**Kick-off: spot welding robot for the hire fleet**

A rental firm hires out body-welding cells to car suppliers for weeks at a time. It needs a floor-mounted six-axis spot welding robot, complete with dress pack and servo C-gun. Its own cabinet supplies the controls. We plan 400 a year.

- **Work:** 100 kg at the tool flange, gun included. Reach is 2,236 mm from the turning axis to the wrist centre, all the way round the base. Base, shoulder and elbow must do at least 100°/s, and the wrist axes 150°/s. It must return to a taught spot within 0.1 mm.
- **Gun:** 4 kN and 10 kA, at least 80 mm of opening, and flanges up to 200 mm in from the panel's edge. Caps are ISO 5821, 16 mm.
- **Supplies:** 400 V three-phase, 5 kW on average for the axes. Water is 4 bar and 16 l/min for the gun.
- **Hire life:** spatter, water and dust, so IP54 for the body and IP67 for the wrist. Hirers will jog axes into their limits, and that must do no damage. Units stand unpowered for three months and must not need re-teaching, even after routine service.
- **Handling:** at most 800 kg with the gun.
- **Interfaces:** the firm's floor plates have eight M20 threads at (±195, ±135) and (±135, ±195) mm, and 16 mm dowels at (184, 184) and (−184, −184). The tool flange is ISO 9409-1-125-6-M10.
- **Cost:** €30,000 to make, without the cabinet.

We have machining, turning, gear-cutting and sheet-metal shops, a weld shop and a paint line. Foundries, moulders, heat treaters and the usual drive suppliers are on call.

The designer's answer:

**What 100 kg at full stretch asks of each axis**

The worst static case is the arm level and straight. The load alone, taken at the flange 2.12 m from the shoulder axis, gives 100 × 9.81 × 2.12 = 2.1 kN m. With the links and the gun's overhang I estimate 4.7 kN m at the shoulder (L) and 2.0 at the elbow (U). Bought cycloidal reducers rated 4.9 and 2.1 kN m only just cover that. Their peaks of 12.25 and 5.25 are for acceleration.

The motors' rated torques exceed those of the reducers:

- L: 35 N m × 211 = 7.4 kN m
- U: 23.5 × 161 = 3.8 kN m
- B, the wrist bend: 8 × 120 = 960 N m, against 750 rated

Speed sets the ratios from the other side. L at 110°/s needs 110 / 6 × 211 = 3,870 rpm, just under the motor's 4,000.

**Where the heavy drives sit**

A parallel link would let the U motor and reducer, 49 kg together, sit at the shoulder. That saves 49 × 9.81 × 0.87 = 0.42 kN m, or 9% of L's rating. It costs a crank, a bar and more bearings, and it limits how far the arm leans back. I drive the elbow directly.

The three wrist motors could sit at the wrist. They weigh 21 kg, and 21 × 9.81 × 1.02 adds 0.21 kN m at U, which has only 0.1 to spare. So they stand behind the forearm, near the elbow axis, and drive three concentric shafts.

**Cables through a base that turns full circle**

A motor on the turning axis is simplest, but then hoses and weld cable must wrap round the outside through 360°. I put the S motor 135 mm behind the axis, with a 36-tooth pinion on a 72-tooth gear, and use a hollow reducer. A cable tube of 82 mm bore, 78 at its bell mouth, takes every line that goes up.

Below it they are gripped in two bundles and lie in a slack turn round the base, so the twist is spread over a metre or more. A split bung seals the top. The robot's own harness runs up inside the lower arm. The dress pack goes outside in saddles, where a hirer's fitter can change it.

**Hitting the limits**

A fixed stop cannot allow ±180°. A dog on the turning head therefore pushes a steel slider along a slot in the base until it meets a rubber pad, about 3° past either limit. At the reducer's peak the slider brings 6,100 / 0.256 = 24 kN. Over the pad's 40 × 8 mm that would be 75 MPa, too much for rubber. So once the pad has given by 3 mm, the slider's nose meets the end of its window in the 10 mm steel cover. That is 92 MPa over 26 × 10 mm, and 4 kN on each of the cover's six M8 screws. The shoulder has a urethane buffer for the backward end. It lies 165 mm behind the axis, so L's peak puts 12,250 / 0.165 = 74 kN on it, or 38 MPa over its 50 mm disc. That is too much for urethane, so it is moulded round a 30 mm steel core that stands 3 mm lower. The core takes the load at 105 MPa, on a flat milled on the arm's dog.

**Iron below the elbow, aluminium beyond**

Base, turning head and lower arm are ductile iron. An aluminium lower arm needs over twice the second moment for the same stiffness, and the cost target rules out paying for that where the mass sits close to the shoulder. Beyond the elbow each kilogram counts, so the housing, forearm, neck and wrist body are A356, heat-treated to T6. So is the S motor's pedestal.

At 400 a year, sand casting suits all of them. Weldments would need jigs and stress relief and still be milled, and permanent moulds would take long to pay back. Casting asks for about 1.5° of draft, cores carried through the openings, and 3 to 6 mm of stock on machined faces. The turning head has a 41 mm pad running from the reducer bolts into the shoulder's buttresses, because the load turns a corner there.

**Three shafts in one forearm**

The R, B and T shafts are a 51/36 tube, a 31/20 tube and a 15 mm rod, with 2.5 mm clear all round between them. Each is driven by a 2:1 spur pair of module 2, case-hardened. The motors stand 120° apart on a 69 mm radius.

The R reducer sits at the front of the forearm. A slim neck runs between two wrist cheeks. The far cheek holds the B reducer, driven by a 28:42 bevel pair. The near cheek takes T round the bend by mitre gears and a spur pair.

The aluminium arm outgrows the T shaft by 890 × 11 × 10⁻⁶ × 40 K = 0.4 mm. So the T shaft is located at its front mesh, and its rear bearing has 1 mm to slide.

**A gun frame without its own pattern**

A cast gun frame needs a pattern for each gun size. Two 12 mm side plates and two 20 mm cheeks, laser-cut from 6061-T6, need none, and the cost target decides for them. The C arm is 40 mm 7075-T6 and carries the weld current.

Phenolic laminate separates both poles from the frame. A laminated shunt, rolling in a U of 38 mm radius, follows the moving holder. Water reaches the back of each cap through a 3.5 mm dip tube, at 6.9 m/s for 4 l/min.

**Bought parts and sheet metal**

Motors with brakes and encoders, reducers, bevel sets, actuator, transformer, bearings and seals are bought. S and U share one motor, and the three wrist axes another. Brackets are mostly 6 mm steel, laser-cut and bent.

**Building and servicing it**

The base is built upward: S reducer, turning head, gear, pedestal, cable tube, then the L drive and the lower arm. The upper arm is assembled on a bench. Its wrist motors go in as R, B, T, so each pinion passes only gears that are still free to turn. Then it is bolted to the lower arm, the lines are run, and the gun goes on last.

The encoder battery and its board come out on a hatch with four screws. A second socket takes the fresh pack before the old one is unplugged.

**Check against the brief**

- **100 kg:** to be tested. The estimate leaves 4% at L and 5% at U, which is no more than its own likely error. Both moments must be summed from the final masses, and a reducer that falls short goes up a size. At the wrist, the load's centre may lie at most 750 / 981 = 0.76 m from the R and B axes, and 320 / 981 = 0.33 m from the T axis. 100 kg carried on top of the gun would exceed the ratings.
- **Reach:** met; 320 + 870 + √(235² + 1,020²) = 2,237 mm.
- **Full circle:** met, ±180°.
- **Speed:** the ratios give 110°/s on the slowest body axis and 175°/s in the wrist. Lifting at full stretch, L then needs 4.7 × 1.92 = 9 kW from a 5.5 kW motor, so its torque near 4,000 rpm must be checked on the maker's curve.
- **0.1 mm repeatability:** to be tested.
- **Gun force:** met for a single squeeze; the actuator is rated 4 kN, and the fixed holder bends at 4,000 × 90 / 3,205 = 112 MPa where it enters the C arm, which calls for hard CuCr1Zr. Its fatigue life at the clamp's edge is still to be worked out.
- **10 kA:** to be tested for heating.
- **Opening and depth:** met; 100 mm, and about 245 mm to the curve of the C arm.
- **Caps:** met; both shanks have the ISO 5821 taper.
- **Water:** I estimate 14 l/min of the 16 supplied; to be tested at 4 bar.
- **400 V:** met for the motors; the welding transformer takes 500 V at 1 kHz from the cell's weld inverter. **5 kW average:** to be tested on a real cycle.
- **IP54 and IP67:** sealed for it; to be tested.
- **Jogging into limits:** missed in part. S and the backward end of L have stops, each a buffer with solid steel to take the peak. The forward end of L and the other axes rely on software limits. The stops are for a jog; after a full-speed crash they are replaced. L's forward limit is 110°, which keeps the elbow axis 540 + 870 × cos 110° = 242 mm above the floor; at 155° it would lie 248 mm under it. This end, and both ends of U and B, still need buffers, each with a solid stop. Where these and their dogs fit on the shoulder, the elbow and the wrist's fork, clear of the cables, has to be worked out. R and T have nothing solid to strike and keep their software limits, as is usual for these axes. An overrun would strain the wrist cable, so the firm must confirm that its cabinet enforces them. The added weight eats into the 4% at L and the 5% at U.
- **Three months unpowered:** 1 mA × 2,190 h = 2.2 Ah; the pack's capacity must be specified above that, and its life is to be tested. **Routine service without re-teaching:** met for the battery change, by the second socket. A new wrist cable cuts the gun's encoder off that battery, so the firm's controller must then re-zero the gun by closing a new pair of caps, and not weld before. Whether it can is still to be asked.
- **Mass:** 725 kg is only an estimate, 9% under the limit and without the missing stops; to be weighed.
- **Floor plate and tool flange:** met; eight 22 mm holes and two of 16 mm at the given places, and six M10 on 125 mm.
- **400 a year:** the processes suit it, without dedicated dies for the castings.
- **€30,000:** not costed; quotes are needed before release. Shared motors, sand castings, the iron lower arm and the plate gun frame serve it.

Other weak spots come from my own choices. The wrist cable bends to about 3.5 diameters of its weld lead and is a wear part. Flexing cable usually needs 7.5 or more, so the loop must widen or the lead be split into thinner ones. Worn through, it could bare 500 V beside the water hoses, so the weld lead has an earthed screen, and the robot's manual must allow only a weld inverter that trips on an earth fault. The firm hasn't yet said if its own does. Whether a screened lead then lasts, and still fits its 26 mm way through the bung, must be tested. The turned load paths in the elbow and neck castings depend on the T6 treatment. One left soft could crack and drop the gun, so each must show at least 75 HB before it is machined.

The model that follows doesn't have the missing stops of L, U and B. I won't release it before they, the weld lead and the sums still open above are settled.

design.py (build123d, millimetres) builds the pieces and their assembly, and ends with product, the parts list, where each made piece names the folder of its shop programs. Its other words: bodies: what moves as one, the first standing still; joins: how the copies of a body hold; joints: a tree, each at 0 in the pose drawn; stops: copies that meet at the end of a range; couples: gears, screws, belts and cables; followers: pushed along until they touch; cables: drawn only; order: each copy with the way it comes from, and how far; show: about six seconds of the product at work; stands: false if it is held, hung or bolted down; mounted: what a wall, door or bench holds; pushed: stays until it is moved on; yearly: how many are made in a year; spec: the ratings, loads, sizes and flows of such a product; drives: what moves each axis; tools: tool points with their payload; tolerances: datums, sizes and fits that matter, by piece. Part 1 of 6:

FILE: design.py
"""Six-axis spot welding robot, 100 kg payload and 2236 mm reach, with its dress pack and a servo C-gun."""

import functools
import math
from typing import NamedTuple

from build123d import *


# ---------------------------------------------------------------- screws, motors and reducers as records

PITCH = {3: 0.5, 4: 0.7, 5: 0.8, 6: 1, 8: 1.25, 10: 1.5, 12: 1.75, 16: 2, 20: 2.5}
CLEARANCE = {3: 3.4, 4: 4.5, 5: 5.5, 6: 6.6, 8: 9, 10: 11, 12: 13.5, 16: 17.5, 20: 22}
COUNTERBORE = {5: 10, 6: 11, 8: 15, 10: 18, 12: 20, 16: 26}
CAP_HEAD = {3: (5.5, 2.5), 4: (7, 3), 5: (8.5, 4), 6: (10, 5), 8: (13, 6), 10: (16, 8), 12: (18, 10), 16: (24, 14)}  # ISO 4762: across, key
BUTTON_HEAD = {5: (9.5, 2.75, 3), 6: (10.5, 3.3, 4)}  # ISO 7380: across, high, key


class Screws(NamedTuple):
    """A set of like screws. Their heads bear on seat, whose normal points to the heads; grip is what they clamp."""

    seat: Plane
    spots: list
    d: float
    grip: float
    length: float
    standard: str = "ISO4762"

    @property
    def size(self):
        return f"{self.standard} M{self.d}x{self.length}"

    @property
    def floor(self):
        return self.length + 3 * PITCH[self.d]

    def points(self, z=0):
        return [self.seat.from_local_coords((x, y, z)) for x, y in self.spots]

    def planes(self):
        return [Plane(point, self.seat.x_dir, self.seat.z_dir) for point in self.points()]

    def within(self, place):
        """The same screws, in the coordinates of a piece that stands on the plane place."""
        return self._replace(seat=Plane(place.location.inverse() * self.seat.location))

    def on(self, place):
        return self._replace(seat=Plane(place.location * self.seat.location))


class Motor(NamedTuple):
    """An AC servo motor on its mounting face; the shaft points to -z, the sockets to +x."""

    side: float
    flange: float
    pilot: float
    pcd: float
    screw: float
    shaft: float
    shaft_length: float
    key: tuple
    stator_end: float
    brake_end: float
    encoder_d: float
    encoder_end: float
    plug: tuple  # for power and brake

    def screws(self, at, length):
        return Screws(at.offset(self.flange), polar(self.pcd, 4, 45), self.screw, self.flange, length)

    def sockets(self):
        power, encoder = (self.stator_end + self.brake_end) / 2, (self.brake_end + self.encoder_end) / 2
        return front(self.side / 2 + SOCKET_STEP, 0, power), front(self.encoder_d / 2 + SOCKET_STEP, 0, encoder)


class Reducer(NamedTuple):
    """A cycloidal reducer on the rear face of its case flange; the output is toward +z."""

    flange_d: float
    flange_t: float
    pilot_d: float
    pilot_h: float
    body_d: float
    body_z: float
    out_d: float
    out_z: float
    bore: float
    case_holes: tuple  # circle, count, thread
    out_holes: tuple
    cord: float  # of the O-ring round the pilot
    spigot: float = 0

    @property
    def slip(self):
        return LARGE_SLIP if self.pilot_d > 200 else SLIP

    def case_screws(self, seat, grip, length):
        circle, count, thread = self.case_holes
        return Screws(seat, polar(circle, count, 180 / count), thread, grip, length)

    def out_screws(self, seat, grip, length):
        circle, count, thread = self.out_holes
        return Screws(seat, polar(circle, count, 180 / count), thread, grip, length)


def polar(d, count, start=0):
    return [spoke(d / 2, start + 360 * k / count) for k in range(count)]


def spoke(radius, angle):
    return radius * math.cos(math.radians(angle)), radius * math.sin(math.radians(angle))


def grid(xs, ys):
    return [(x, y) for x in xs for y in ys]


# Planes by the way that they face: up, down, to the viewer (-y), away (+y), forward (+x) and back.
def level(z, x=0, y=0):
    return Plane((x, y, z), (1, 0, 0), (0, 0, 1))


def under(z, x=0, y=0):
    return Plane((x, y, z), (1, 0, 0), (0, 0, -1))


def near(y, x=0, z=0):
    return Plane((x, y, z), (1, 0, 0), (0, -1, 0))


def far(y, x=0, z=0):
    return Plane((x, y, z), (1, 0, 0), (0, 1, 0))


def front(x, y=0, z=0):
    return Plane((x, y, z), (0, 1, 0), (1, 0, 0))


def rear(x, y=0, z=0):
    return Plane((x, y, z), (0, -1, 0), (-1, 0, 0))


def flipped(plane):
    return Plane(plane.origin, plane.x_dir, -plane.z_dir)


def clocked(plane, angle):
    return Plane(plane.location * Rot(0, 0, angle))


def radial(plane, radius, angle, z=0):
    """A plane that faces outward from the axis of plane; its y runs along that axis."""
    return Plane(plane.location * Rot(0, 0, angle) * front(radius, 0, z).location)


# ---------------------------------------------------------------- axes

L_X, L_Z = 320, 540  # shoulder axis from the turning axis and the floor
L_LEN = 870  # lower arm
U_RISE, U_LEN = 235, 1020  # wrist centre from the elbow axis
B_LEN = 200  # tool flange from the wrist centre
POSE = {"S": 23, "L": -21, "U": 5, "R": 0, "B": 103, "T": 60}
RANGE = {"S": (-180, 180), "L": (-90, 110), "U": (-80, 90), "R": (-205, 205), "B": (-120, 120), "T": (-180, 180)}
GUN_STROKE, CAP_WEAR = 100, 20  # opening, and travel past new caps for dressing and deflection
GUN_CLOCK = 60  # the gun is bolted one hole back from the zero of T, so that both ends of T have their share of the cable's slack

BASE = Rot(0, 0, -POSE["S"])
HEAD = Location()
ARM = HEAD * Pos(L_X, 0, L_Z) * Rot(0, POSE["L"], 0)
ELBOW = ARM * Pos(0, 0, L_LEN) * Rot(0, -POSE["U"], 0)
NECK = ELBOW * Pos(U_LEN, 0, U_RISE) * Rot(POSE["R"], 0, 0)
WRIST = NECK * Rot(0, POSE["B"], 0)
TOOL = WRIST * Rot(POSE["T"] - GUN_CLOCK, 0, 0)

DRAFT = 1.5  # degrees, on sand castings
STOCK, END_STOCK = 3, 6  # for machining; the second on faces that need draft
LEAD_IN = 0.5
PRINT = 40  # length of a core print
SLIP, LARGE_SLIP = 0.04, 0.1  # off a spigot that slides into its bore; the second on the three large reducers
PRESS = 0.03  # between a hub and what is pressed into it
TIGHT, OVER = 0.02, 0.01  # off the seat of a bearing's outer ring, N7; on the seat of its inner ring, k5
EASY = 0.01  # on the seat of an outer ring that a shoulder and a circlip hold, H7
END_ROOM = 2  # between a reducer's input and the shaft that drives it, as each is located by its own bearings
HARD_PRESS = 0.05  # in the gun's water ways
DOWEL = (8, 20)  # ISO 2338: pressed into one piece, a sliding fit in the other
DOWEL_SLIP = 0.03  # on the sliding hole
DOWEL_POSITION, PILOT_POSITION, THREAD_POSITION = 0.05, 0.1, 0.3  # tolerance zones of holes that are cut in one set-up or jig
DOWEL_SLOT = (10, 8.1)  # long, wide: for a dowel that only clocks a piece, it points at the pilot or dowel that centres it
ZERO_MARK = (4, 4)  # a pair of these dimples lines up across each joint at its zero

# ---------------------------------------------------------------- bought drives

KEY_5, KEY_6, KEY_8, KEY_10 = (5, 5, 2.3), (6, 6, 2.8), (8, 7, 3.3), (10, 8, 3.3)  # DIN 6885: wide, high, depth in the hub
KEY_14 = (14, 6, 2.3)  # the low form, for a hollow shaft
KEY_PLAY = 0.3  # over a key
PINION_KEYWAY = (KEY_6[0] + 0.06, *KEY_6[1:])  # D10, as the pinion slides onto its motor's key; a set screw then bears on the key
LARGE_PLUG, POWER_PLUG, ENCODER_PLUG, SIGNAL_PLUG = (40, 46, 60), (23, 27, 42), (17, 20, 34), (12, 15, 32)  # thread, across, long
LARGE_MOTOR = Motor(180, 20, 114.3, 200, 12, 35, 80, KEY_10, 185, 235, 110, 265, LARGE_PLUG)
MIDDLE_MOTOR = Motor(155, 18, 130, 165, 10, 32, 80, KEY_10, 130, 170, 110, 205, POWER_PLUG)
WRIST_MOTOR = Motor(100, 12, 80, 115, 6, 19, 75, KEY_6, 110, 152, 70, 186, POWER_PLUG)
MOTOR_PILOT_H, MOTOR_SEAT, MOTOR_COLLAR, MOTOR_CORD, SOCKET_STEP = 3, 6, 10, 2, 4
PLUG_THREAD, SHAFT_TAP = 9, 28
AIR_GAP = 0.5

S_REDUCER = Reducer(360, 30, 300, 40, 300, 62, 250, 72, 139, (330, 16, 12), (195, 12, 16), 3)
L_REDUCER = Reducer(318, 35, 270, 36, 270, 92, 226, 102, 61, (294, 16, 12), (155, 16, 16), 3)
U_REDUCER = Reducer(248, 26, 208, 28, 208, 76, 172, 85, 57, (228, 16, 10), (135, 16, 12), 2.5)
WRIST_REDUCER = Reducer(178, 18, 136, 14, 144, 42, 128, 46, 61, (162, 12, 8), (108, 12, 8), 2.5, 88)
T_REDUCER = Reducer(142, 14, 112, 12, 114, 28, 98, 32, 27, (128, 12, 6), (60, 10, 8), 2, 40)
SPIGOT_H = 4
REDUCTION = {"S": 71, "L": 211, "U": 161, "R": 61, "B": 41, "T": 41}

BEARING_6002, BEARING_6902, BEARING_6906, BEARING_6010, BEARING_6910 = (15, 32, 9), (15, 28, 7), (30, 47, 9), (50, 80, 16), (50, 72, 12)  # bore, outside, wide
INNER_RING = 0.318  # of a ball bearing's section
NEEDLE_15, NEEDLE_30 = (15, 21, 14), (30, 37, 16)  # sealed drawn cups: in an N6 seat, on an h6 shaft; the second keeps the gearbox's grease out of the R shaft
THRUST_15 = (15, 28, 4)  # a needle thrust cage between its two washers
WAVE_WASHER, SHIM = (23, 27.6, 0.3, 1.4), (20, 27.9, 0.5)  # bore, across, thick; the first also high as fitted, 3.4 when free
CIRCLIP_15 = (15, 1, 14.3, 1.1, 2.2)  # DIN 471: shaft, thick, groove and its width, width of the ring
CIRCLIP_28, CIRCLIP_47, CIRCLIP_68 = (28, 1.2, 29.4, 1.3, 2.9), (47, 1.75, 49.5, 1.85, 4.4), (68, 2.5, 71, 2.65, 6.1)  # DIN 472, for bores
SEAL_50, SEAL_55, SEAL_60, SEAL_90 = (50, 72, 8), (55, 72, 8), (60, 85, 8), (90, 110, 12)
NIPPLE_THREAD, NIPPLE_DEPTH = 6, 5.5  # DIN 71412 A
GREASE_PLUG, WATER_PLUG = (10, 1, 8, 5), (12, 1.5, 10, 6)  # DIN 906: thread, pitch, long, key
HARNESS_D, WELD_CABLE_D, POWER_LEAD, ENCODER_LEAD, USER_LEAD, SIGNAL_LEAD, EARTH_LEAD = 40, 26, 11, 7, 9, 5, 4.5
MAIN_HOSE, HOSE_D = 12, 8  # bores 9 and 6
CLIP_WALL, CLIP_TAB = 2, 1.6  # of a rubber-lined P-clip

# ---------------------------------------------------------------- base

BASE_H, BASE_D, BASE_WALL, DECK_T = 232, 406, 18, 42
FOOT_H, FOOT_REACH, FOOT_R, FOOT_WAIST, FOOT_BLEND = 30, 227.5, 70, 209, 120
ANCHORS = [(sx * a, sy * b) for a, b in ((195, 135), (135, 195)) for sx in (1, -1) for sy in (1, -1)]
ANCHOR_D, ANCHOR_FACE = 22, 42
BASE_DOWELS, BASE_DOWEL_D = [(184, 184), (-184, -184)], 16
RIB_ROOT, RIB = 170, [(238, 20, 26), (220, 80, 22), (212, 226, 18)]  # a diagonal rib: radius, height and half its width
BOX_END, BOX_W, BOX_H, BOX_WALL = -300, 280, 205, 14
NICHES = [(x, y) for x, y in ANCHORS if x < -BOX_W / 2]  # for a spanner on the rear anchor bolts
WINDOW_W, WINDOW_Z = 244, (42, 174)
S_AT = level(BASE_H)
S_CASE_BOLTS = S_REDUCER.case_screws(S_AT.offset(S_REDUCER.flange_t), S_REDUCER.flange_t, 60)
SUMP_Z, SUMP_UNDERSIDE, SUMP_BORE = 181, 163, SEAL_90[1] - 2 * STOCK  # the floor of the S reducer's grease room, sealed round the cable tube
SUMP = [(SUMP_BORE, SUMP_UNDERSIDE), (300, SUMP_UNDERSIDE), (316, BASE_H - DECK_T + 1), (S_REDUCER.pilot_d - 2 * STOCK, BASE_H - DECK_T + 1), (272, SUMP_Z), (SUMP_BORE, SUMP_Z)]
SUMP_PLUG, SUMP_DRAIN, SUMP_BOSS_D = radial(Plane.XY, 198.5, 90, SUMP_Z + 5), 64, 28  # grease outlet

# The stop of S: a dog on the head takes a slider along until it meets a pad, 3 degrees past either limit
STOP_SEAT, STOP_SEAT_Z = [(-222, 124, 8), (-289, 124, 8), (-289, -124, 8), (-222, -124, 8)], 215
STOP_AT, STOP_SLOT, STOP_CORNER = level(STOP_SEAT_Z, -256), (40.5, 210, 14), 6
STOP_SLIDER, STOP_NOSE, STOP_PAD_T, STOP_PAD_H = (40, 90, 13.5), (26, 30, 55), 12, 8  # the pad is low, so that it has room to spread
STOP_TRAVEL = (STOP_SLOT[1] - STOP_SLIDER[1]) / 2 - STOP_PAD_T
STOP_COVER, STOP_WINDOW = (78, 220, 10), (STOP_NOSE[0] + 1, STOP_NOSE[1] + 2 * STOP_TRAVEL + 6)  # the window's end is the solid stop: the nose meets it when a pad has given by 3
STOP_SCREWS = Screws(STOP_AT.offset(STOP_COVER[2]), grid((-30, 30), (-75, 0, 75)), 8, STOP_COVER[2], 25)
HEAD_DOG, HEAD_DOG_W = [(222, 250, 12), (250, 250, 12), (250, 285, 12)], 40

PANEL_T, PANEL_SIZE, PANEL_Z = 6, (268, 178), 108
PANEL_AT = rear(BOX_END, 0, PANEL_Z)
PANEL_SCREWS = Screws(PANEL_AT.offset(PANEL_T), grid((-122, 0, 122), (-78, 78)), 6, PANEL_T, 16)
INLET_AT, INLET_SIZE, INLET_CUT = rear(BOX_END - PANEL_T, 20, 64), (140, 44, 62), (112, 35)  # size 24B heavy-duty connector
INLET_FLANGE, INLET_INSERTS = 5, (106, 33, 24)
INLET_SCREWS = Screws(INLET_AT.offset(INLET_FLANGE), grid((-65, 65), (-16, 16)), 4, INLET_FLANGE, 12)
GROMMET_SPOTS, PANEL_GROMMET, COVER_GROMMET = [(52, 35), (0, 35)], (40, 48), (50, 58)  # on the panel; hole, across
SERVICE_WAYS = [(*spoke(8, angle), MAIN_HOSE) for angle in (90, 330, 210)] + [(*spoke(12.5, 150), EARTH_LEAD)]  # through the first grommet: feed, return, air, earth
# The battery and its board come out on a hatch, which four screws hold
HATCH_SIZE, HATCH_WINDOW, GASKET_T, GASKET_GAP = (108, 90, 6), (84, 76), 2, 1.6
GASKET_AT = rear(BOX_END - PANEL_T, 79, 133)
HATCH_AT = GASKET_AT.offset(GASKET_GAP)
HATCH_SCREWS = Screws(HATCH_AT.offset(HATCH_SIZE[2]), grid((-48, 48), (-30, 30)), 4, HATCH_SIZE[2] + GASKET_GAP, 12)
BOARD_SIZE, BOARD_T, STANDOFF_H = (80, 50), 1.6, 10
BOARD_AT = front(HATCH_AT.origin.X + STANDOFF_H, HATCH_AT.origin.Y, 122)
BOARD_SCREWS = Screws(BOARD_AT.offset(BOARD_T), grid((-35, 35), (-20, 20)), 3, BOARD_T, 6)
BOARD_SOCKETS = [(-27, 9), (-27, -9), (24, 6)]  # first pins: battery, spare battery, encoder harness
BATTERY_AT, BATTERY_SIZE, BATTERY_LUG = front(HATCH_AT.origin.X, HATCH_AT.origin.Y, 159), (52, 18, 30), 2
BATTERY_SCREWS = Screws(BATTERY_AT.offset(BATTERY_LUG), [(-32, 0), (32, 0)], 4, BATTERY_LUG, 8)
EARTH_AT, EARTH_LUG = clocked(level(STOP_SEAT_Z, BOX_END + 18, 121), 180), (12, 1, 6.7, 26.5)  # ring, thick, sleeve, reach; on a spot left bare of paint
EARTH_SCREW = Screws(EARTH_AT.offset(EARTH_LUG[1]), [(0, 0)], 6, EARTH_LUG[1], 12)

BRACKET_T, BRACKET_BEND = 6, 6
UTILITY_AT = rear(BOX_END - PANEL_T, -78, 0)
UTILITY_FOOT, UTILITY_WEB = 62, [(-10, 95), (18, 95), (70, 85), (195, 45), (200, 125), (100, 160), (92, 210), (40, 250), (18, 250), (18, 172), (-10, 172)]  # back from the panel, height
UTILITY_SCREWS = Screws(UTILITY_AT.offset(BRACKET_T), grid((10, 27), (112, 156)), 6, BRACKET_T, 12)
UTILITY_Y = UTILITY_AT.origin.Y - UTILITY_FOOT
WATER_PORTS, AIR_PORT = [(-480, 108), (-480, 72)], (-440, 104)  # x, z on the web
UNION = (20, 24, MAIN_HOSE)  # bulkhead union: thread of 1 pitch, across flats, tube
UNION_HEAD, UNION_TAIL = 14, 24
WELD_INLET_SPOT, WELD_INLET_SIZE = (-388, 170), (60, 84, 70)
WELD_INLET_AT = far(UTILITY_Y + BRACKET_T, *WELD_INLET_SPOT)
WELD_INLET_SCREWS = Screws(near(UTILITY_Y, *WELD_INLET_SPOT), [(0, -30), (0, 30)], 6, BRACKET_T, 16)

# All that goes up the tube is gripped in two bundles on a bracket behind the panel, and lies from there in a slack turn round the base:
# a metre or more up to the bung, so S twists it by 180 degrees a metre at most
LOOP_BRACKET_Z, LOOP_FOOT_Z, LOOP_CLAMP_X, BUNDLE_D = 106, 50, -170, 58
LOOP_BRACKET = [(BOX_END - 1, -115, 0), (-272, -115, 10), (-240, -90, 10), (-170, -76, 10), (-128, 10, 10), (-128, 30, 10), (-164, 92, 8), (-210, 78, 8), (-186, -2, 10), (-206, -48, 10), (BOX_END - 1, -48, 0)]
LOOP_BRACKET_SCREWS = Screws(front(BOX_END + BRACKET_T), grid((-102, -62), (60, 82)), 6, BRACKET_T, 12)
DRESS_CLAMP = clocked(level(LOOP_BRACKET_Z, LOOP_CLAMP_X, -12), -90 - 21)
ROBOT_CLAMP = clocked(under(LOOP_BRACKET_Z - BRACKET_T, LOOP_CLAMP_X, 30), -90 - 17)
# Where each line lies in its saddle: to the left of the middle, and above it
DRESS_LAY = {"weld": (0, 8), "feed": (16, -4), "return": (-16, -4), "gun": (0, -12), "gun encoder": (9, -16), "thermostat": (-9, -15)}
ROBOT_LAY = {"harness": (-5, 0), "S": (18, -13), "L": (18, 13), "S encoder": (6, -22), "L encoder": (6, 22)}
INSERT_SQUEEZE = 1  # a rubber insert is so much taller than its saddle

# ---------------------------------------------------------------- turning head

HEAD_D, HEAD_RIM = 456, (236, 298)
HEAD_SEAT_Z, HEAD_TOP, HEAD_BORE = BASE_H + S_REDUCER.out_z, 345, 146
HEAD_DISC = [(0, HEAD_RIM[0] - END_STOCK), (HEAD_D, HEAD_RIM[0] - END_STOCK), (HEAD_D, HEAD_RIM[1], 10), (368, 304, 12), (340, 320, 10), (0, 326)]  # diameter, height, corner radius
HEAD_RECESS = [(0, HEAD_RIM[0] - PRINT), (420, HEAD_RIM[0] - PRINT), (420, 280, 6), (314, 284, 4), (310, 298, 3), (HEAD_BORE, 298), (HEAD_BORE, HEAD_TOP + PRINT), (0, HEAD_TOP + PRINT)]
S_BOLT_SEAT = 328
S_OUT_BOLTS = S_REDUCER.out_screws(level(S_BOLT_SEAT), S_BOLT_SEAT - HEAD_SEAT_Z, 50)
SHOULDER = [(L_X, L_Z, 172), (168, 302, 30), (196, 270, 30)]  # x, z and radius of the circles that the cheek's outline runs round
SHOULDER_Y, SHOULDER_EDGE = (-54, 38), (7, 26)
L_FACE_Y, L_MOTOR_Y, L_WALL_Y = -60, 45, 15
L_BOSS_D, L_MOTOR_BOSS_D = 320, 256
BUTTRESS = [(0, 202, 345, 80), (60, 188, 336, 65), (115, 168, 318, 44), (160, 150, 288, 10)]  # y, and x, z and radius of the section there
SHOULDER_ROOM, SHOULDER_ROOM_Y = [(187, 272, 18), (310, 362, 10), (182, 420, 12)], (-26, 14)
BUTTRESS_ROOM = [(0, 205, 332, 38, 187, 20), (60, 194, 322, 28, 180, 18), (100, 178, 308, 14, 169, 13)]  # as above, and x and radius of its mouth
SLING_LUG = [(330, 716, 20), (296, 680, 22), (362, 680, 22)]
SLING_FACE, SLING_HOLES = 42, [(level(730, SLING_LUG[0][0]), 20, 38), *((level(HEAD_TOP, -50, y), 16, 32) for y in (-142, 142))]  # for three eye bolts: seat, thread, depth
S_DOWEL_AT = level(HEAD_SEAT_Z, -114)
L_AT, L_MOTOR_AT = near(L_FACE_Y, L_X, L_Z), clocked(far(L_MOTOR_Y, L_X, L_Z), 180)
L_CASE_BOLTS = L_REDUCER.case_screws(L_AT.offset(L_REDUCER.flange_t), L_REDUCER.flange_t, 60)
L_MOTOR_SCREWS = LARGE_MOTOR.screws(L_MOTOR_AT, 40)
L_GREASE = [far(L_MOTOR_Y, L_X, L_Z - 112), far(L_MOTOR_Y, L_X, L_Z + 112)]  # inlet and outlet

S_MODULE, S_PINION_TEETH, S_GEAR_TEETH, S_GEAR_Z, S_GEAR_W = 2.5, 36, 72, 350, 25
S_OFFSET = S_MODULE * (S_PINION_TEETH + S_GEAR_TEETH) / 2
PEDESTAL_FOOT = [(0, 0, 128), (-186, 52, 34), (-188, 0, 34), (-186, -52, 34)]
HEAD_PAD = [(0, 0, 168), *PEDESTAL_FOOT[1:], (0, 0, 168), (125, -88, 36), (150, 0, 40), (125, 88, 36)]  # one thick plate from the reducer's bolts into the buttresses
PEDESTAL_FLANGE, DRUM_TOP, TOWER_TOP, PAD_END = 360, 392, 450, 117
PEDESTAL_DRUM = [(0, 350), (216, 350), (212, DRUM_TOP - 2, 12), (0, DRUM_TOP - 2)]
TOWER = [(-S_OFFSET + x, y, 30) for x, y in ((53, 53), (-53, 53), (-53, -53), (53, -53))]
GEAR_ROOM_D, GEAR_ROOM_TOP, PINION_ROOM_D = 198, 379, 108
S_MOTOR_AT = clocked(level(TOWER_TOP, -S_OFFSET), 90)
S_MOTOR_SCREWS = MIDDLE_MOTOR.screws(S_MOTOR_AT, 35)
PEDESTAL_SCREWS = Screws(level(PEDESTAL_FLANGE - 2), [spoke(118, a) for a in (30, 60, 90, 120, -30, -60, -90, -120)], 8, PEDESTAL_FLANGE - 2 - HEAD_TOP, 30)
TOWER_SCREWS = Screws(level(TOWER_TOP - 25), [(-207, -28), (-207, 28)], 8, TOWER_TOP - 25 - HEAD_TOP, 100)
PEDESTAL_DOWELS = [spoke(118, 75), spoke(118, -75)]  # the first stands in a hole, the second in a slot
PEDESTAL_SLOT_AT = clocked(level(HEAD_TOP, *PEDESTAL_DOWELS[1]), 90)
S_GREASE = [level(DRUM_TOP - 2, *spoke(84, a)) for a in (-100, 100)]
PEDESTAL_PLUG, PEDESTAL_WALL = near(-81.5, -124, 384), 30  # vents the pinion's room
TUBE_D, TUBE_BORE, TUBE_Z, TUBE_FLANGE, TUBE_SEAT = SEAL_90[0], 82, (SUMP_UNDERSIDE + 2, 410), (124, 8), DRUM_TOP - 4
TUBE_PROFILE = [(TUBE_BORE + 3, TUBE_Z[0]), (TUBE_D - 2, TUBE_Z[0]), (TUBE_D - SLIP, TUBE_Z[0] + 3), (TUBE_D - SLIP, TUBE_SEAT), (TUBE_FLANGE[0], TUBE_SEAT), (TUBE_FLANGE[0], TUBE_SEAT + TUBE_FLANGE[1]),
                (TUBE_D, TUBE_SEAT + TUBE_FLANGE[1]), (TUBE_D, TUBE_Z[1]), (TUBE_BORE + 3, TUBE_Z[1]), (TUBE_BORE, TUBE_Z[1] - 1.5), (TUBE_BORE, TUBE_Z[0] + 1.5)]
TUBE_PASSAGE = TUBE_D + 0.1  # lets the land of the seal through unscratched
TUBE_BUNG_AT, TUBE_BUNG_H = level(TUBE_Z[1] - 22), 20
TUBE_WAYS = {"harness": (15, 0, HARNESS_D), "S": (4, 29, POWER_LEAD), "S encoder": (16, 27, ENCODER_LEAD), "L": (4, -29, POWER_LEAD), "L encoder": (16, -27, ENCODER_LEAD),
             "weld": (-19, 11, WELD_CABLE_D), "feed": (-12, -9, MAIN_HOSE), "return": (-27, -9, MAIN_HOSE), "gun": (-18, -22, POWER_LEAD), "gun encoder": (-8, -30, ENCODER_LEAD), "thermostat": (-28, -20, SIGNAL_LEAD)}
BELL_MOUTH, BELL_GROOVE = (78, 98, 10, 9), (83, 10, 3)  # keeps the lines off the tube's edge: bore, flange, its thickness, flare; the groove that it snaps into: across, from the tube's end, wide
HARNESS_POST, HARNESS_CLIP = (6.4, 12, 10), (HARNESS_D, 15, 6)  # the clip: cable, wide, screw; keeps the harness under the lower arm's sweep
HARNESS_CLIP_AT = level(HEAD_TOP + HARNESS_POST[2], 26, -156)
HARNESS_CLIP_SCREW = Screws(HARNESS_CLIP_AT.offset(CLIP_TAB), [(0, 0)], HARNESS_CLIP[2], CLIP_TAB + HARNESS_POST[2], 25)
TUBE_SCREWS = Screws(level(TUBE_SEAT + TUBE_FLANGE[1]), polar(108, 4, 45), 5, TUBE_FLANGE[1], 16)
S_INPUT = (138, 94)  # outside and bore of the reducer's input sleeve
S_GEAR_SCREWS = Screws(level(S_GEAR_Z + S_GEAR_W - 7), polar(127, 6), 6, S_GEAR_W - 7, 30)
S_PINION_Z, S_PINION_HUB, S_PINION_RECESS = S_GEAR_Z - 1, 50, (44, 20)
END_PLATE = (CLEARANCE[12], 42, 7)  # bore, across, thick
S_PINION_SCREW = Screws(under(S_PINION_Z + S_PINION_RECESS[1] - END_PLATE[2], -S_OFFSET), [(0, 0)], 12, END_PLATE[2] + 1, 30)

CONDUIT_D, WRIST_CABLE_D, SQUEEZE = 70, 46, 2  # a saddle is that much lower than its cable
SADDLE_T, SADDLE_W, SADDLE_FOOT, SADDLE_HOLE = 2, 45, 26, 17  # the last two from the conduit's side
SHELF_ANGLES, SHELF_Z, RIM_FLAT = (231, 112), 317, HEAD_D / 2 - 1.5
SHELF_LEG, SHELF = (40, 248), [(-20, 14, 0), (26, 14, 2), (26, -47, 8), (119, -68, 8), (146, 56, 8), (40, 76, 8), (-20, 44, 8)]  # wide and foot of the leg; outline along and out from the rim
SHELF_CLAMP = (88, 2, -22)  # along the rim, out, turned
MARK_ANGLE, MARK_SIZE = -72, (34, 44, 3)
MARK_NOTCH = 4
BUFFER_AT, BUFFER, BUFFER_CORE = level(359, 155, -185), (50, 21, 10, 16), (30, 18)  # across, high, stud and its length; across and height of the steel core, the solid stop
# A flat milled on the arm's dog lands on the urethane a degree past the limit, and squarely on the core 1.2 degrees later
BUFFER_FLAT_AT, BUFFER_FLAT = Plane((Pos(L_X, 0, L_Z) * Rot(0, RANGE["L"][0] - 2.2, 0)).inverse() * BUFFER_AT.offset(BUFFER_CORE[1]).location), 100
BUFFER_LUG, BUFFER_LUG_Y, BUFFER_FACE = [(155, 305, 33), (175, 354, 13), (135, 354, 13)], -215, 84  # runs out of the near buttress to carry it

# ---------------------------------------------------------------- lower arm

ARM_FACE_Y, ARM_PARTING = -268, -185
# Outlines through the arm's thickness: y, radius at the shoulder and at the elbow, front edge and back edge of the waist.
ARM_OUTER = [(ARM_PARTING, 180, 140, 84, -114), (-205, 178, 139, 83, -113), (-225, 171, 135, 81, -111), (-243, 158, 129, 76, -106), (-259, 141, 119, 66, -96), (ARM_FACE_Y, 124, 109, 56, -86)]
ARM_INNER = [ARM_OUTER[0], (-170, 179, 139, 83, -113), (-156, 177, 137, 81, -111), (-145, 171, 131, 75, -105), (-138, 160, 120, 64, -94)]
ARM_ROOM = [(ARM_PARTING - 1, 166, 127, 72, -102), (-208, 164, 125, 70, -100), (-232, 152, 120, 66, -96), (-255, 124, 103, 54, -84)]
ARM_SHANK_ROOM = ((-15, -186), (164, 72, 22), (185, 705))  # middle, size and corner, from and to
ARM_TAPER, ARM_BLEND = (22, 10), (220, 160)
L_SEAT_Y, U_FACE_Y = L_FACE_Y - L_REDUCER.out_z, -75
U_SEAT_Y = U_FACE_Y - U_REDUCER.out_z
L_SKIRT = [(0, -168), (349, -168), (344, -64, 3), (0, -64)]
L_SKIRT_ROOM = [(0, L_SEAT_Y - 2), (110, L_SEAT_Y - 2), (116, L_SEAT_Y + 4), (321, L_SEAT_Y + 4, 5), (327, -60), (0, -60)]
U_SKIRT = [(0, -168), (274, -168), (270, -80, 3), (0, -80)]
U_SKIRT_ROOM = [(0, U_SEAT_Y - 2), (90, U_SEAT_Y - 2), (96, U_SEAT_Y + 4), (250, U_SEAT_Y + 4, 5), (255, -76), (0, -76)]
L_OPENING, U_OPENING, ARM_BOLT_Y = 198, 168, -184
STOP_DOG, HARNESS_LUG, LUG_H = [(-128, 195, 34), (-110, 100, 50)], [(-116, 692, 20), (-95, 660, 16), (-95, 724, 16)], 28
GATE_PAD_D = 40
L_OUT_BOLTS = L_REDUCER.out_screws(near(ARM_BOLT_Y), L_SEAT_Y - ARM_BOLT_Y, 50)
U_OUT_BOLTS = U_REDUCER.out_screws(near(ARM_BOLT_Y, 0, L_LEN), U_SEAT_Y - ARM_BOLT_Y, 45)
ARM_SEAT_DEPTH, ARM_DOWELS = 4, [clocked(far(y, 0, z), 90) for y, z in ((L_SEAT_Y, 102), (U_SEAT_Y, L_LEN - 78))]
ARM_DRAINS, DRAIN_DEPTH = [(x, z) for x in (-30, 30) for z in (0, L_LEN)], 24  # grease outlets
DRAIN_PLUGS = [near(ARM_BOLT_Y + 2, *at) for at in ARM_DRAINS]
COVER_T, ELBOW_COVER_D = 2, 202
SHOULDER_COVER = [(0, -4, 114), (38, 160, 20), (-42, 160, 20)]
SHOULDER_COVER_SCREWS = Screws(near(ARM_FACE_Y - COVER_T), [spoke(107, a) for a in (0, 180, 240, 300)] + [(38, 160), (-42, 160)], 6, COVER_T, 10, "ISO7380")
ELBOW_COVER_SCREWS = Screws(near(ARM_FACE_Y - COVER_T, 0, L_LEN), polar(184, 4, 45), 6, COVER_T, 10, "ISO7380")
SHOULDER_GROMMET, ELBOW_GROMMET = (14, 10), (-42, L_LEN - 20)
CLAMP_PLATE, CLAMP_T = (136, 92), 8
ARM_CLAMPS = [near(ARM_FACE_Y - CLAMP_T, -14, z) for z in (236, 672)]
CLAMP_PLATE_SCREWS = Screws(level(0), grid((-46, 46), (-35, 35)), 6, CLAMP_T, 16)

# ---------------------------------------------------------------- elbow housing and forearm

ELBOW_HUB = [(0, 0, 134), (62, 26, 118), (150, 170, 22), (128, 170, 14), (92, 138, -16)]
ELBOW_Y, ELBOW_EDGE = (-68, 38), 8
ELBOW_HAUNCH, ELBOW_HAUNCH_X, ELBOW_HAUNCH_TOP = [(30, 70, 28), (80, 185, 26)], 141, 195  # from the hub up under the gearbox: y, and the height and radius of its foot there
ELBOW_NEAR_HAUNCH = [(-60, 95, 28), (-104, 190, 26)]  # the same on the reducer's side, clear of the lower arm's skirt
ELBOW_POCKET, ELBOW_POCKET_Y = [(132, 58, 12), (134, 96, 10), (116, 84, 8)], -40
ELBOW_HOLLOW = [(126, -26, 7), (148, 22, 13), (146, 66, 12), (128, 54, 9)]  # runs on from the pocket, under the pad of the guard
ELBOW_SUMP, ELBOW_SUMP_Y = [(156, 140, 11), (155, 180, 12)], 46  # under the gears, on the neutral line of the haunch
U_MOTOR_Y, U_WALL_Y, U_BOSS_D, U_MOTOR_BOSS_D = 45, 15, 252, 222
U_AT, U_MOTOR_AT = near(U_FACE_Y), clocked(far(U_MOTOR_Y), 180)
U_CASE_BOLTS = U_REDUCER.case_screws(U_AT.offset(U_REDUCER.flange_t), U_REDUCER.flange_t, 50)
U_MOTOR_SCREWS = MIDDLE_MOTOR.screws(U_MOTOR_AT, 35)
U_GREASE = [far(U_MOTOR_Y, 0, -90), far(U_MOTOR_Y, 0, 90)]
MOTOR_FACE_X, GEARBOX_X, GEAR_ROOM_END, ELBOW_FRONT, GEARBOX_LOW = 90, 110, 168, 195, 146
WRIST_MODULE, PINION_TEETH, SHAFT_GEAR_TEETH, GEAR_W, PINION_HUB_D = 2, 23, 46, 14, 34
MOTOR_RADIUS = WRIST_MODULE * (PINION_TEETH + SHAFT_GEAR_TEETH) / 2
MOTOR_ANGLE = {"R": 330, "B": 210, "T": 90}  # round the forearm, from +y toward +z
GEAR_X = {"T": 114, "B": 133, "R": 152}
PINION_HUB = {axis: (PINION_HUB_D, x - MOTOR_FACE_X - MOTOR_COLLAR) for axis, x in GEAR_X.items()}  # each reaches the collar of its motor's shaft
MOTOR_SPOT = {axis: spoke(MOTOR_RADIUS, angle) for axis, angle in MOTOR_ANGLE.items()}
WRIST_MOTOR_AT = {axis: clocked(rear(MOTOR_FACE_X, y, U_RISE + z), 180 * (axis == "R")) for axis, (y, z) in MOTOR_SPOT.items()}
WRIST_MOTOR_SCREWS = {axis: WRIST_MOTOR.screws(at, 25) for axis, at in WRIST_MOTOR_AT.items()}
GEARBOX = [(0, 70, 46), (-76, 46, 18), (-62, -34, 48), (0, -37, 47), (62, -34, 48), (76, 46, 18)]  # y, z from the forearm's axis, radius
WRIST_GEAR_ROOM = [(*MOTOR_SPOT[axis], 29) for axis in "RTB"]
GEARBOX_PLUGS, GEARBOX_WALL = [far(109.5, 132, U_RISE - 34), level(U_RISE + 115.5, 132)], 22  # grease inlet and outlet
SHIELD = [(0, 0, 166), (0, 162, 40), (-68, 117, 52)]  # the wall that carries the drum
SHIELD_X, SHIELD_BACK = 180, 150
CONDUIT_PORT, CABLE_PORT = (-73, 117), (-61, 105, 56)  # y, z from the forearm's axis; the second also across
MOTOR_PLATE = [(-54, 123, 10), (-54, 66, 6), (-96, 62, 10), (-104, 20, 6), (-152, 20, 8), (-152, -50, 8), (-114, -50, 6), (-114, -87, 10), (114, -87, 10), (114, 20, 10), (96, 62, 10), (54, 66, 6), (54, 123, 10)]
PLATE_SCREWS = Screws(rear(MOTOR_FACE_X + 8, 0, U_RISE), [(-76, 46), (76, 46), (-100, -8), (100, -8), (0, -74)], 6, GEARBOX_X - MOTOR_FACE_X - 8, 25)
PINION_PASSAGE = 54
PLATE_DOWELS, PLATE_DOWEL = [(-62, 58), (62, 58)], (6, 20)
R_BEARING_X, T_BEARING_X, T_FLOAT, PLATE_CAP = 176, 97.5, 1, (24, 4)  # the T shaft's rear bearing is free to slide so far, as the arm grows with heat
FOREARM_AT = front(0, 0, U_RISE)
R_FACE_X, FOREARM_END, FOREARM_FLANGE_X = 655, 690, 215
FOREARM = [(0, ELBOW_FRONT - 9), (190, ELBOW_FRONT - 9), (190, FOREARM_FLANGE_X + 1, 3), (122, FOREARM_FLANGE_X + 5, 12), (116, 594, 14), (192, 598, 16), (192, FOREARM_END + END_STOCK), (0, FOREARM_END + END_STOCK)]
R_SEAL_X = 620  # the back of the seal that closes the R reducer's grease room, in a wall across the forearm
FOREARM_ROOM = [(0, ELBOW_FRONT - 9 - PRINT), (64, ELBOW_FRONT - 9 - PRINT), (64, 212), (92, 240, 10), (92, 600, 10), (66, 612), (66, R_SEAL_X + SEAL_55[2]), (128, R_SEAL_X + SEAL_55[2], 2), (128, R_FACE_X + 4), (172, R_FACE_X + 4),
                (172, FOREARM_END + END_STOCK + PRINT), (0, FOREARM_END + END_STOCK + PRINT)]
FOREARM_SPIGOT = ELBOW_FRONT - R_BEARING_X - BEARING_6010[2]
FOREARM_BOLTS = Screws(FOREARM_AT.offset(FOREARM_FLANGE_X - 1), polar(160, 12, 15), 10, FOREARM_FLANGE_X - 1 - ELBOW_FRONT, 35)
R_AT, R_BOLT_X = FOREARM_AT.offset(R_FACE_X), 602
R_CASE_BOLTS = WRIST_REDUCER.case_screws(rear(R_BOLT_X, 0, U_RISE), R_FACE_X - R_BOLT_X, 65)
R_INLET, R_WALL = radial(FOREARM_AT, FOREARM[-2][0] / 2 - 0.5, 180, 635), 33  # flush, as the cable's carrier sweeps over it
BOLT_SHOULDER_D = 142  # one faced shoulder under each ring of bolts, where spot faces could not be reached

DRUM_D, DRUM_T, DRUM_X, DRUM_GAP = 312, 2, (SHIELD_X + 1, 530), 1  # inside; the gap at each seam in degrees
DRUM_SCREW_ANGLES, DRUM_SCREW_X = [a + b for a in (0, 180) for b in (-70, -10, 20, 80)], (188, 510)
COLLAR = [(DRUM_D + 3 * DRUM_T + 0.6, 482), (DRUM_D + 3 * DRUM_T + 0.6, 552, 3), (DRUM_D - 5, 552)]  # its middle line
COLLAR_T, CLINCH_NUT = 2, (6.4, 0.9, 8.7, 2)  # M5: shank and its length, body and its height

ELBOW_BRACKET_Y, ELBOW_BRACKET = (-114, -213), [(-48, 232, 10), (-20, 296, 10), (76, 262, 10), (MOTOR_FACE_X + 1, 262, 0), (MOTOR_FACE_X + 1, 186, 0), (50, 186, 10)]
ELBOW_BRACKET_SCREWS = Screws(rear(MOTOR_FACE_X - BRACKET_T, -134, U_RISE), [(0, -34), (0, 6)], 8, BRACKET_T, 20)
ELBOW_CLAMP = clocked(near(ELBOW_BRACKET_Y[1], 20, 240), -26)
JUNCTION_SPOT, JUNCTION_SIZE = (-178, 224), (46, 72, 56)
JUNCTION_AT = front(MOTOR_FACE_X, *JUNCTION_SPOT)
JUNCTION_SCREWS = Screws(rear(MOTOR_FACE_X - BRACKET_T, *JUNCTION_SPOT), [(0, -26), (0, 26)], 5, BRACKET_T, 16)
AIR_OUTLET_AT, AIR_FITTING = JUNCTION_AT.offset(JUNCTION_SIZE[2]), (16.66, 1.337, 9, 21, 26, 12)  # G3/8, sizes as of the water fitting
GUARD_AT, GUARD_REACH, GUARD_H, GUARD_SPAN = clocked(far(U_MOTOR_Y - 4), 25), 156, 185, (-158, -100, -36)  # the span along the motor's flank
GUARD_FOOT = 112
GUARD_SCREWS = Screws(GUARD_AT.offset(BRACKET_T), [(127, -52), (127, -84)], 6, BRACKET_T, 16)

# ---------------------------------------------------------------- wrist

NECK_REAR, NECK_HALF, NECK_HUB_R = R_FACE_X + WRIST_REDUCER.out_z - U_LEN, 54, 66
NECK_SECTIONS = [(NECK_REAR - END_STOCK, 78, 78), (-300, 80, 80), (-272, 76, 76), (-244, 66, 66), (-210, 58, 58), (-170, 53, 51), (-125, 50, 43), (-70, 49, 41), (-10, 47, 40)]  # x, half wide, half high
NECK_ROOM = [(0, NECK_REAR - PRINT), (78, NECK_REAR - PRINT), (78, -270, 10), (66, -200, 20), (56, -120, 20), (56, -98), (39, -84), (39, -56), (63, -56), (63, NECK_HUB_R + PRINT), (0, NECK_HUB_R + PRINT)]
NECK_GEAR_ROOM = [(0, -NECK_HALF - STOCK - PRINT), (65, -NECK_HALF - STOCK - PRINT), (65, -30), (90, -30, 8), (90, 45), (81, 46), (81, NECK_HALF + STOCK + PRINT), (0, NECK_HALF + STOCK + PRINT)]
NECK_HAUNCH = [(32, 24, 18), (0, 14, 30), (-32, 24, 18), (-32, -24, 18), (0, -14, 30), (32, -24, 18)]  # the oval fills out to this where it meets the hub, between the cheeks
NECK_HAUNCH_X = [(-160, 0.8), (-80, 1), (-30, 1)]  # x, scale
NECK_BOSS = [(-272, 70, 18), (-300, 50, 14), (-246, 40, 14)]
NECK_PAD, NECK_PAD_Y = [(-258, 40, 12), (-284, 40, 12), (-284, -40, 12), (-258, -40, 12)], 99
# A carrier on the neck reaches back into the drum, grips the cable there and turns the ring in the drum's mouth, so the cable touches nothing that stands still
CARRIER_T, CARRIER_X, DRUM_CLAMP_X = 5, -271, -468
CARRIER = [(-492, 50, 6), (-470, 50, 4), (-470, 98, 5), (-438, 98, 5), (-424, 50, 10), (-247, 50, 6)]  # half of it: x, z
CARRIER_SCREWS = Screws(far(NECK_PAD_Y + CARRIER_T, CARRIER_X), [(0, -40), (0, 40)], 6, CARRIER_T, 16)
DRUM_CLAMP = clocked(far(NECK_PAD_Y + CARRIER_T, DRUM_CLAMP_X), 90)  # from here to the wrist the cable runs free, and B bends it on 3.5 diameters of its weld lead at least
BEND_LOOP = [(-377, 149, 11), (-332, 202, 32), (-298, 266, 49), (-255, 325, 49), (-191, 354, 28), (-129, 332, -3), (-91, 275, -30), (-68, 210, -56), (-38, 153, -91)]  # behind the neck
GUIDE_RING, GUIDE_RING_AT = (236, 288, 20), front(-464)
GUIDE_RING_SCREWS = Screws(far(NECK_PAD_Y + CARRIER_T, GUIDE_RING_AT.origin.X + GUIDE_RING[2] / 2), [(0, -90), (0, 90)], 5, CARRIER_T, 16)
SKID_AT, SKID_SIZE, SKID_SUNK = front(GUIDE_RING_AT.origin.X + GUIDE_RING[2], 0, -120), (30, 42, 36), 30  # meets the forearm before a knock can bend the carrier

SKID_SCREWS = Screws(SKID_AT.offset(SKID_SIZE[2] - SKID_SUNK), [(-8, -11), (8, -11)], 5, SKID_SIZE[2] - SKID_SUNK, 16)
NECK_CAP, NECK_CAP_X = (68, 8), 43
NECK_CLIP_AT = front(NECK_CAP_X + NECK_CAP[1])
NECK_SEAL_AT = rear(NECK_REAR + 26)  # the back of the seal that closes the R reducer's grease room in front
NECK_PLUGS = [(radial(front(0), 79, 60, NECK_REAR + 12), 38), (radial(near(0), NECK_HUB_R - 1, 90, 15), 22)]  # outlets of the R and the B reducer's grease, and their depths
B_BEARING_X = -70
THROUGH_GRIP = 50  # of the bolts that pass through a wrist reducer's carrier
R_OUT_BOLTS = WRIST_REDUCER.out_screws(rear(NECK_REAR - THROUGH_GRIP), THROUGH_GRIP, 65)
B_OUT_BOLTS = WRIST_REDUCER.out_screws(far(NECK_HALF + THROUGH_GRIP), THROUGH_GRIP, 65)

BEVEL_MODULE, B_PINION_TEETH, B_WHEEL_TEETH, MITRE_TEETH = 2, 28, 42, 20
B_BEVEL_FACE, MITRE_FACE = 12, 9
B_PINION_BACK, B_WHEEL_BACK, MITRE_BACK = 58, 44, 29  # mounting distances
SPACER_W = 3  # ground to set the backlash; carries a bevel gear's thrust to the inner ring of its bearing
SHAFT_SPACER, PINION_SPACER = (15.1, 19, SPACER_W), (30.1, 34, -B_BEARING_X - BEARING_6906[2] - B_PINION_BACK)
THRUST_SPACER = (SHAFT_SPACER[0], THRUST_15[1], 20, 1.2)  # behind the T shaft's mitre gear: bore, across, and a recess over the circlip
R_SPACER, T_SPACER = (50.1, 57, R_BEARING_X - GEAR_X["R"] - GEAR_W), (15.1, 19, GEAR_X["T"] - T_BEARING_X - BEARING_6902[2])  # between gear and bearing
B_PINION_HUB, B_WHEEL_HUB, MITRE_HUB = 42, 50, 28
CROSS_TEETH, CROSS_W, CROSS_Y = 50, 14, -83  # the spur pair in the near cheek
CROSS_X = WRIST_MODULE * CROSS_TEETH
BACKLASH, BEVEL_BACKLASH = 0.045, 0.05  # off each tooth, so a mesh has twice this; that of the spur gears is in modules, and leaves room for their growth in the quench
CROSS_BORE, PULLER_HOLES = BEARING_6002[0] + OVER - PRESS, Screws(level(CROSS_W), polar(60, 2, 90), 6, 0, CROSS_W)
SHAFT_D = {"R": BEARING_6010[0], "B": BEARING_6906[0], "T": BEARING_6002[0]}
SHAFT_STOCK = {"R": (51, 36), "B": (31, 20), "T": (15, 0)}  # outside, bore: two drawn tubes, and hardened shafting ground to h6
MITRE_NOSE = 14
T_THRUST_X = -MITRE_BACK - SPACER_W - THRUST_15[2]  # the T shaft is located here, on the nose of the B shaft and next to its mesh
NEEDLE_SPAN = 50  # between the two cups in the B shaft's nose, which hold the slender T shaft straight behind its overhung mitre gear
NEEDLE_SPACER = (17, 20.9, NEEDLE_SPAN - NEEDLE_15[2])  # the front cup stops on it, and it is packed with grease for the rear one
R_INPUT_FLOOR = 30  # of the bore in the R reducer's input, from its flange
SHAFT_X = {"R": (GEAR_X["R"], R_FACE_X + R_INPUT_FLOOR - END_ROOM), "B": (GEAR_X["B"], U_LEN + T_THRUST_X), "T": (T_BEARING_X - 2.5, U_LEN - MITRE_NOSE)}
JOURNALS = {"R": (56, 68), "B": (52, SHAFT_X["B"][1] - U_LEN - B_BEARING_X)}  # ground lengths at the rear and the front, each up to a shoulder
JOURNAL_OVER = {"R": (OVER, OVER), "B": (0, OVER), "T": (0, 0)}  # needles run on those that have none
SEAL_SLEEVE = (SHAFT_D["R"] + OVER - PRESS, SEAL_55[0], SHAFT_X["R"][0] + JOURNALS["R"][0] - R_BEARING_X - BEARING_6010[2])  # hard track of each seal in the forearm; the rear one is the stop of bearing, spacer and gear
B_GEAR_LIP = (22, 40, 2)  # bore, across, thick: the B shaft's end stops on it
T_CLIPS = [(T_BEARING_X, -1), (GEAR_X["T"] + GEAR_W, 1), (U_LEN - MITRE_BACK - SPACER_W + THRUST_SPACER[3], -1)]  # on the T shaft: the x of the face that bears, and the way that the ring lies from it
T_SPRING_AT = FOREARM_AT.offset(T_BEARING_X + BEARING_6902[2])  # a wave washer draws the T shaft back onto its thrust bearing with 40 N
T_BORE_CLIP_AT, B_BORE_CLIP_AT = T_SPRING_AT.offset(WAVE_WASHER[3] + SHIM[2]), front(B_BEARING_X + BEARING_6906[2])
KEY_LENGTH = 12
KEY_X = {"R": (GEAR_X["R"] + GEAR_W / 2,), "B": (GEAR_X["B"] + GEAR_W / 2, U_LEN - 50), "T": (GEAR_X["T"] + GEAR_W / 2, U_LEN - 21.5)}
R_KEY_X, R_KEY_LENGTH = R_FACE_X + 6, 40  # drives the R reducer; 23 MPa on its flank at peak torque
B_STUB = 25


def hub_screw(bore, key, back):
    """Bears on the key of a bevel gear."""
    return Screws(front(bore / 2 + key[2] - KEY_PLAY + 4, 0, back - 4), [(0, 0)], 4, 0, 4, "ISO4026")


CHEEK_IN, CHEEK_OUT, CHEEK_R, TAIL_R = 57, 100, 96, 68
CHEEK = [(0, 0, CHEEK_R), (CROSS_X, 0, TAIL_R)]
FORK_GAP = [(69, 0), (70, 30), (108, 97), (-110, 97), (-110, 0)]  # half of what the neck sweeps: x, z
T_FACE_X, T_HOUSING_END = 142, 186
T_HOUSING = [(0, 72), (110, 72), (168, 104, 20), (166, T_HOUSING_END + END_STOCK), (0, T_HOUSING_END + END_STOCK)]
T_ROOM = [(0, 76), (52, 76, 6), (52, 132), (104, 132, 3), (104, T_FACE_X + 4), (138, T_FACE_X + 4), (138, T_HOUSING_END + END_STOCK + PRINT), (0, T_HOUSING_END + END_STOCK + PRINT)]
T_RECESS = 146
B_AT, T_AT = near(CHEEK_OUT), front(T_FACE_X)
CROSS_FLOOR, CROSS_ROOM_R = -80, 55
SLEEVE_D, SLEEVE_NOSE, SLEEVE_BORE, SLEEVE_FLANGE = 52, -32, 26, (78, -70)
SLEEVE_SCREWS = [Screws(near(CROSS_FLOOR + 5.5, x), polar(65, 4, 45), 5, SLEEVE_FLANGE[1] - CROSS_FLOOR - 5.5, 12) for x in (0, CROSS_X)]
CHEEK_SEAL_Y = SEAL_50[2] - NECK_HALF
CHEEK_BEARING_Y = CHEEK_SEAL_Y + BEARING_6910[2]
SHORT_SHAFT_COLLAR, SHORT_SHAFT_END = 19, CROSS_W - CROSS_Y + 2.5
CAP_T, DOME_Y = 9, -128
DOME = [(0, CHEEK_OUT), (2 * CHEEK_R - 5, CHEEK_OUT), (2 * CHEEK_R - 8, 120, 14), (100, -DOME_Y, 150), (0, -DOME_Y)]
DOME_ROOM = [(0, CHEEK_OUT - PRINT / 2), (147, CHEEK_OUT - PRINT / 2), (150, CHEEK_OUT - STOCK), (146, 117, 8), (0, 121)]
NEAR_CAP_SCREWS = Screws(near(-CHEEK_OUT - CAP_T + 2), [spoke(85, a) for a in (60, 120, 180, 240, 300)] + [(CROSS_X + spoke(61, a)[0], spoke(61, a)[1]) for a in (-65, 0, 65)], 5, CAP_T - 2, 16)
FAR_CAP = [(0, CHEEK_OUT - STOCK), (2 * CHEEK_R, CHEEK_OUT - STOCK), (2 * CHEEK_R - 2, 122, 6), (120, 126, 100), (0, 126)]
FAR_CAP_ROOM = [(0, CHEEK_OUT - PRINT / 2), (127, CHEEK_OUT - PRINT / 2), (130, CHEEK_OUT - STOCK), (128, 118, 3), (0, 118)]
CAP_RELIEF = 0.5  # the far cap bears on the reducer alone
B_CASE_BOLTS = WRIST_REDUCER.case_screws(far(CHEEK_OUT + 12), WRIST_REDUCER.flange_t + 12, 45)
T_CASE_BOLTS = T_REDUCER.case_screws(T_AT.offset(T_REDUCER.flange_t), T_REDUCER.flange_t, 25)
CAP_NIPPLE_X = CROSS_X + 25
WRIST_GREASE = [far(FAR_CAP[-1][1]), near(-CHEEK_OUT - CAP_T, CAP_NIPPLE_X)]
WRIST_PLUGS = [(radial(front(0), 83.5, 300, 119), 60), (radial(near(0), CHEEK_R - 0.5, 150, 90), 42)]  # inlet of the T reducer's grease, outlet of the cross gears', and their depths
GUIDE = [(-12, 90, 0), (-8, 110, 3), (150, 118, 12), (190, 80, 12), (180, 10, 12), (128, -34, 12), (104, -20, 10), (60, 20, 0)]
GUIDE_SCREWS = Screws(far(CHEEK_OUT + BRACKET_T), [(118, 14), (146, -4)], 6, BRACKET_T, 16)
GUIDE_CLAMP = clocked(far(CHEEK_OUT + BRACKET_T, 135, 66), 20)

# ISO 9409-1-125-6-M10
FLANGE_D, FLANGE_RECESS, FLANGE_PCD, FLANGE_DOWEL = 160, (80, 8), 125, (10, 20)
T_OUT_X, FLANGE_HUB, FLANGE_RIM_X = T_FACE_X + T_REDUCER.out_z, 143, 188
T_BOLT_X, FLANGE_PLUG = 183.5, front(B_LEN - FLANGE_RECESS[1])  # the T reducer's grease comes out here, reached between the plates of the cable flange
T_OUT_BOLTS = T_REDUCER.out_screws(front(T_BOLT_X), T_BOLT_X - T_OUT_X, 25)
FLANGE_DOWEL_AT = spoke(FLANGE_PCD / 2, GUN_CLOCK)

# ---------------------------------------------------------------- cable flange and gun; x from the wrist centre

UPPER_PLATE_T, POST_END, GUN_X = 15, 320, 340
FLANGE_PLATE = [(103, 105, 14), (-103, 105, 90), (-103, -105, 90), (103, -105, 14)]  # y, z
FLANGE_BOLTS = Screws(front(B_LEN + UPPER_PLATE_T), polar(FLANGE_PCD, 6, 30), 10, UPPER_PLATE_T, 30)
CENTRING_RING = (FLANGE_RECESS[0], 60, 20)
CENTRING_SEAT = CENTRING_RING[0] - SLIP - 2 * PRESS
POST_SIZE, POST_CORNER, POST_Y, POST_Z = (90, 20), 8, 36, 84
POST_SPOTS = grid((POST_Y - 30, POST_Y + 30), (-POST_Z, POST_Z))
POST_TOP_SCREWS = Screws(rear(B_LEN + 9), [(-y, z) for y, z in POST_SPOTS], 8, UPPER_PLATE_T - 9, 25)
POST_FOOT_SCREWS = Screws(front(GUN_X - 9), POST_SPOTS, 8, GUN_X - POST_END - 9, 30)
GUN_HALF, SIDE_T, SIDE_STEP, SIDE_STEP_X = 50, 12, 1.5, 470
MOUNT_SIZE = (2 * (GUN_HALF + SIDE_STEP), 150, 50)
MOUNT_SCREWS = Screws(rear(POST_END), grid((-25, 25), (-45, 45)), 10, GUN_X - POST_END, 40)
TOOL_CLAMP = clocked(rear(POST_END, -56, -8), 115)
POST_DOWELS = [end(x, POST_Y, z) for end, x in ((rear, B_LEN + UPPER_PLATE_T), (front, POST_END)) for z in (-POST_Z, POST_Z)]  # each plane faces out of the piece that grips its dowel
MOUNT_DOWELS = [rear(GUN_X, 0, z) for z in (-62, 62)]
SIDE_PLATE = [(GUN_X, 88, 2), (GUN_X, -96, 2), (468, -92, 100), (551, -62, 200), (641, -46, 200), (802, -50, 20), (866, 6, 20), (866, 84, 8), (625, 90, 100), (551, 78, 200), (470, 76, 200)]
SIDE_TOP_SPOTS, SIDE_SPOTS, TRANSFORMER_SPOTS = [(368, -64), (368, 0), (368, 64)], [(700, -26), (700, 60), (724, 15), (748, -28), (748, 58), (797, -30), (797, 56), (822, 11)], [(510, -16), (612, 60)]
SIDE_TOP_PINS, SIDE_PINS = [(368, -32), (368, 32)], [(700, 17), (797, 13)]  # dowels


def both_sides(y, spots, d, grip, length):
    return [Screws(near(-y), spots, d, grip, length), Screws(far(y), [(x, -z) for x, z in spots], d, grip, length)]


SIDE_TOP_SCREWS = both_sides(GUN_HALF + SIDE_T - SIDE_STEP, SIDE_TOP_SPOTS, 10, SIDE_T - 2 * SIDE_STEP, 25)
SIDE_SCREWS = both_sides(GUN_HALF + SIDE_T, SIDE_SPOTS, 10, SIDE_T, 30)
TRANSFORMER_SCREWS = both_sides(GUN_HALF + SIDE_T, TRANSFORMER_SPOTS, 10, SIDE_T, 30)
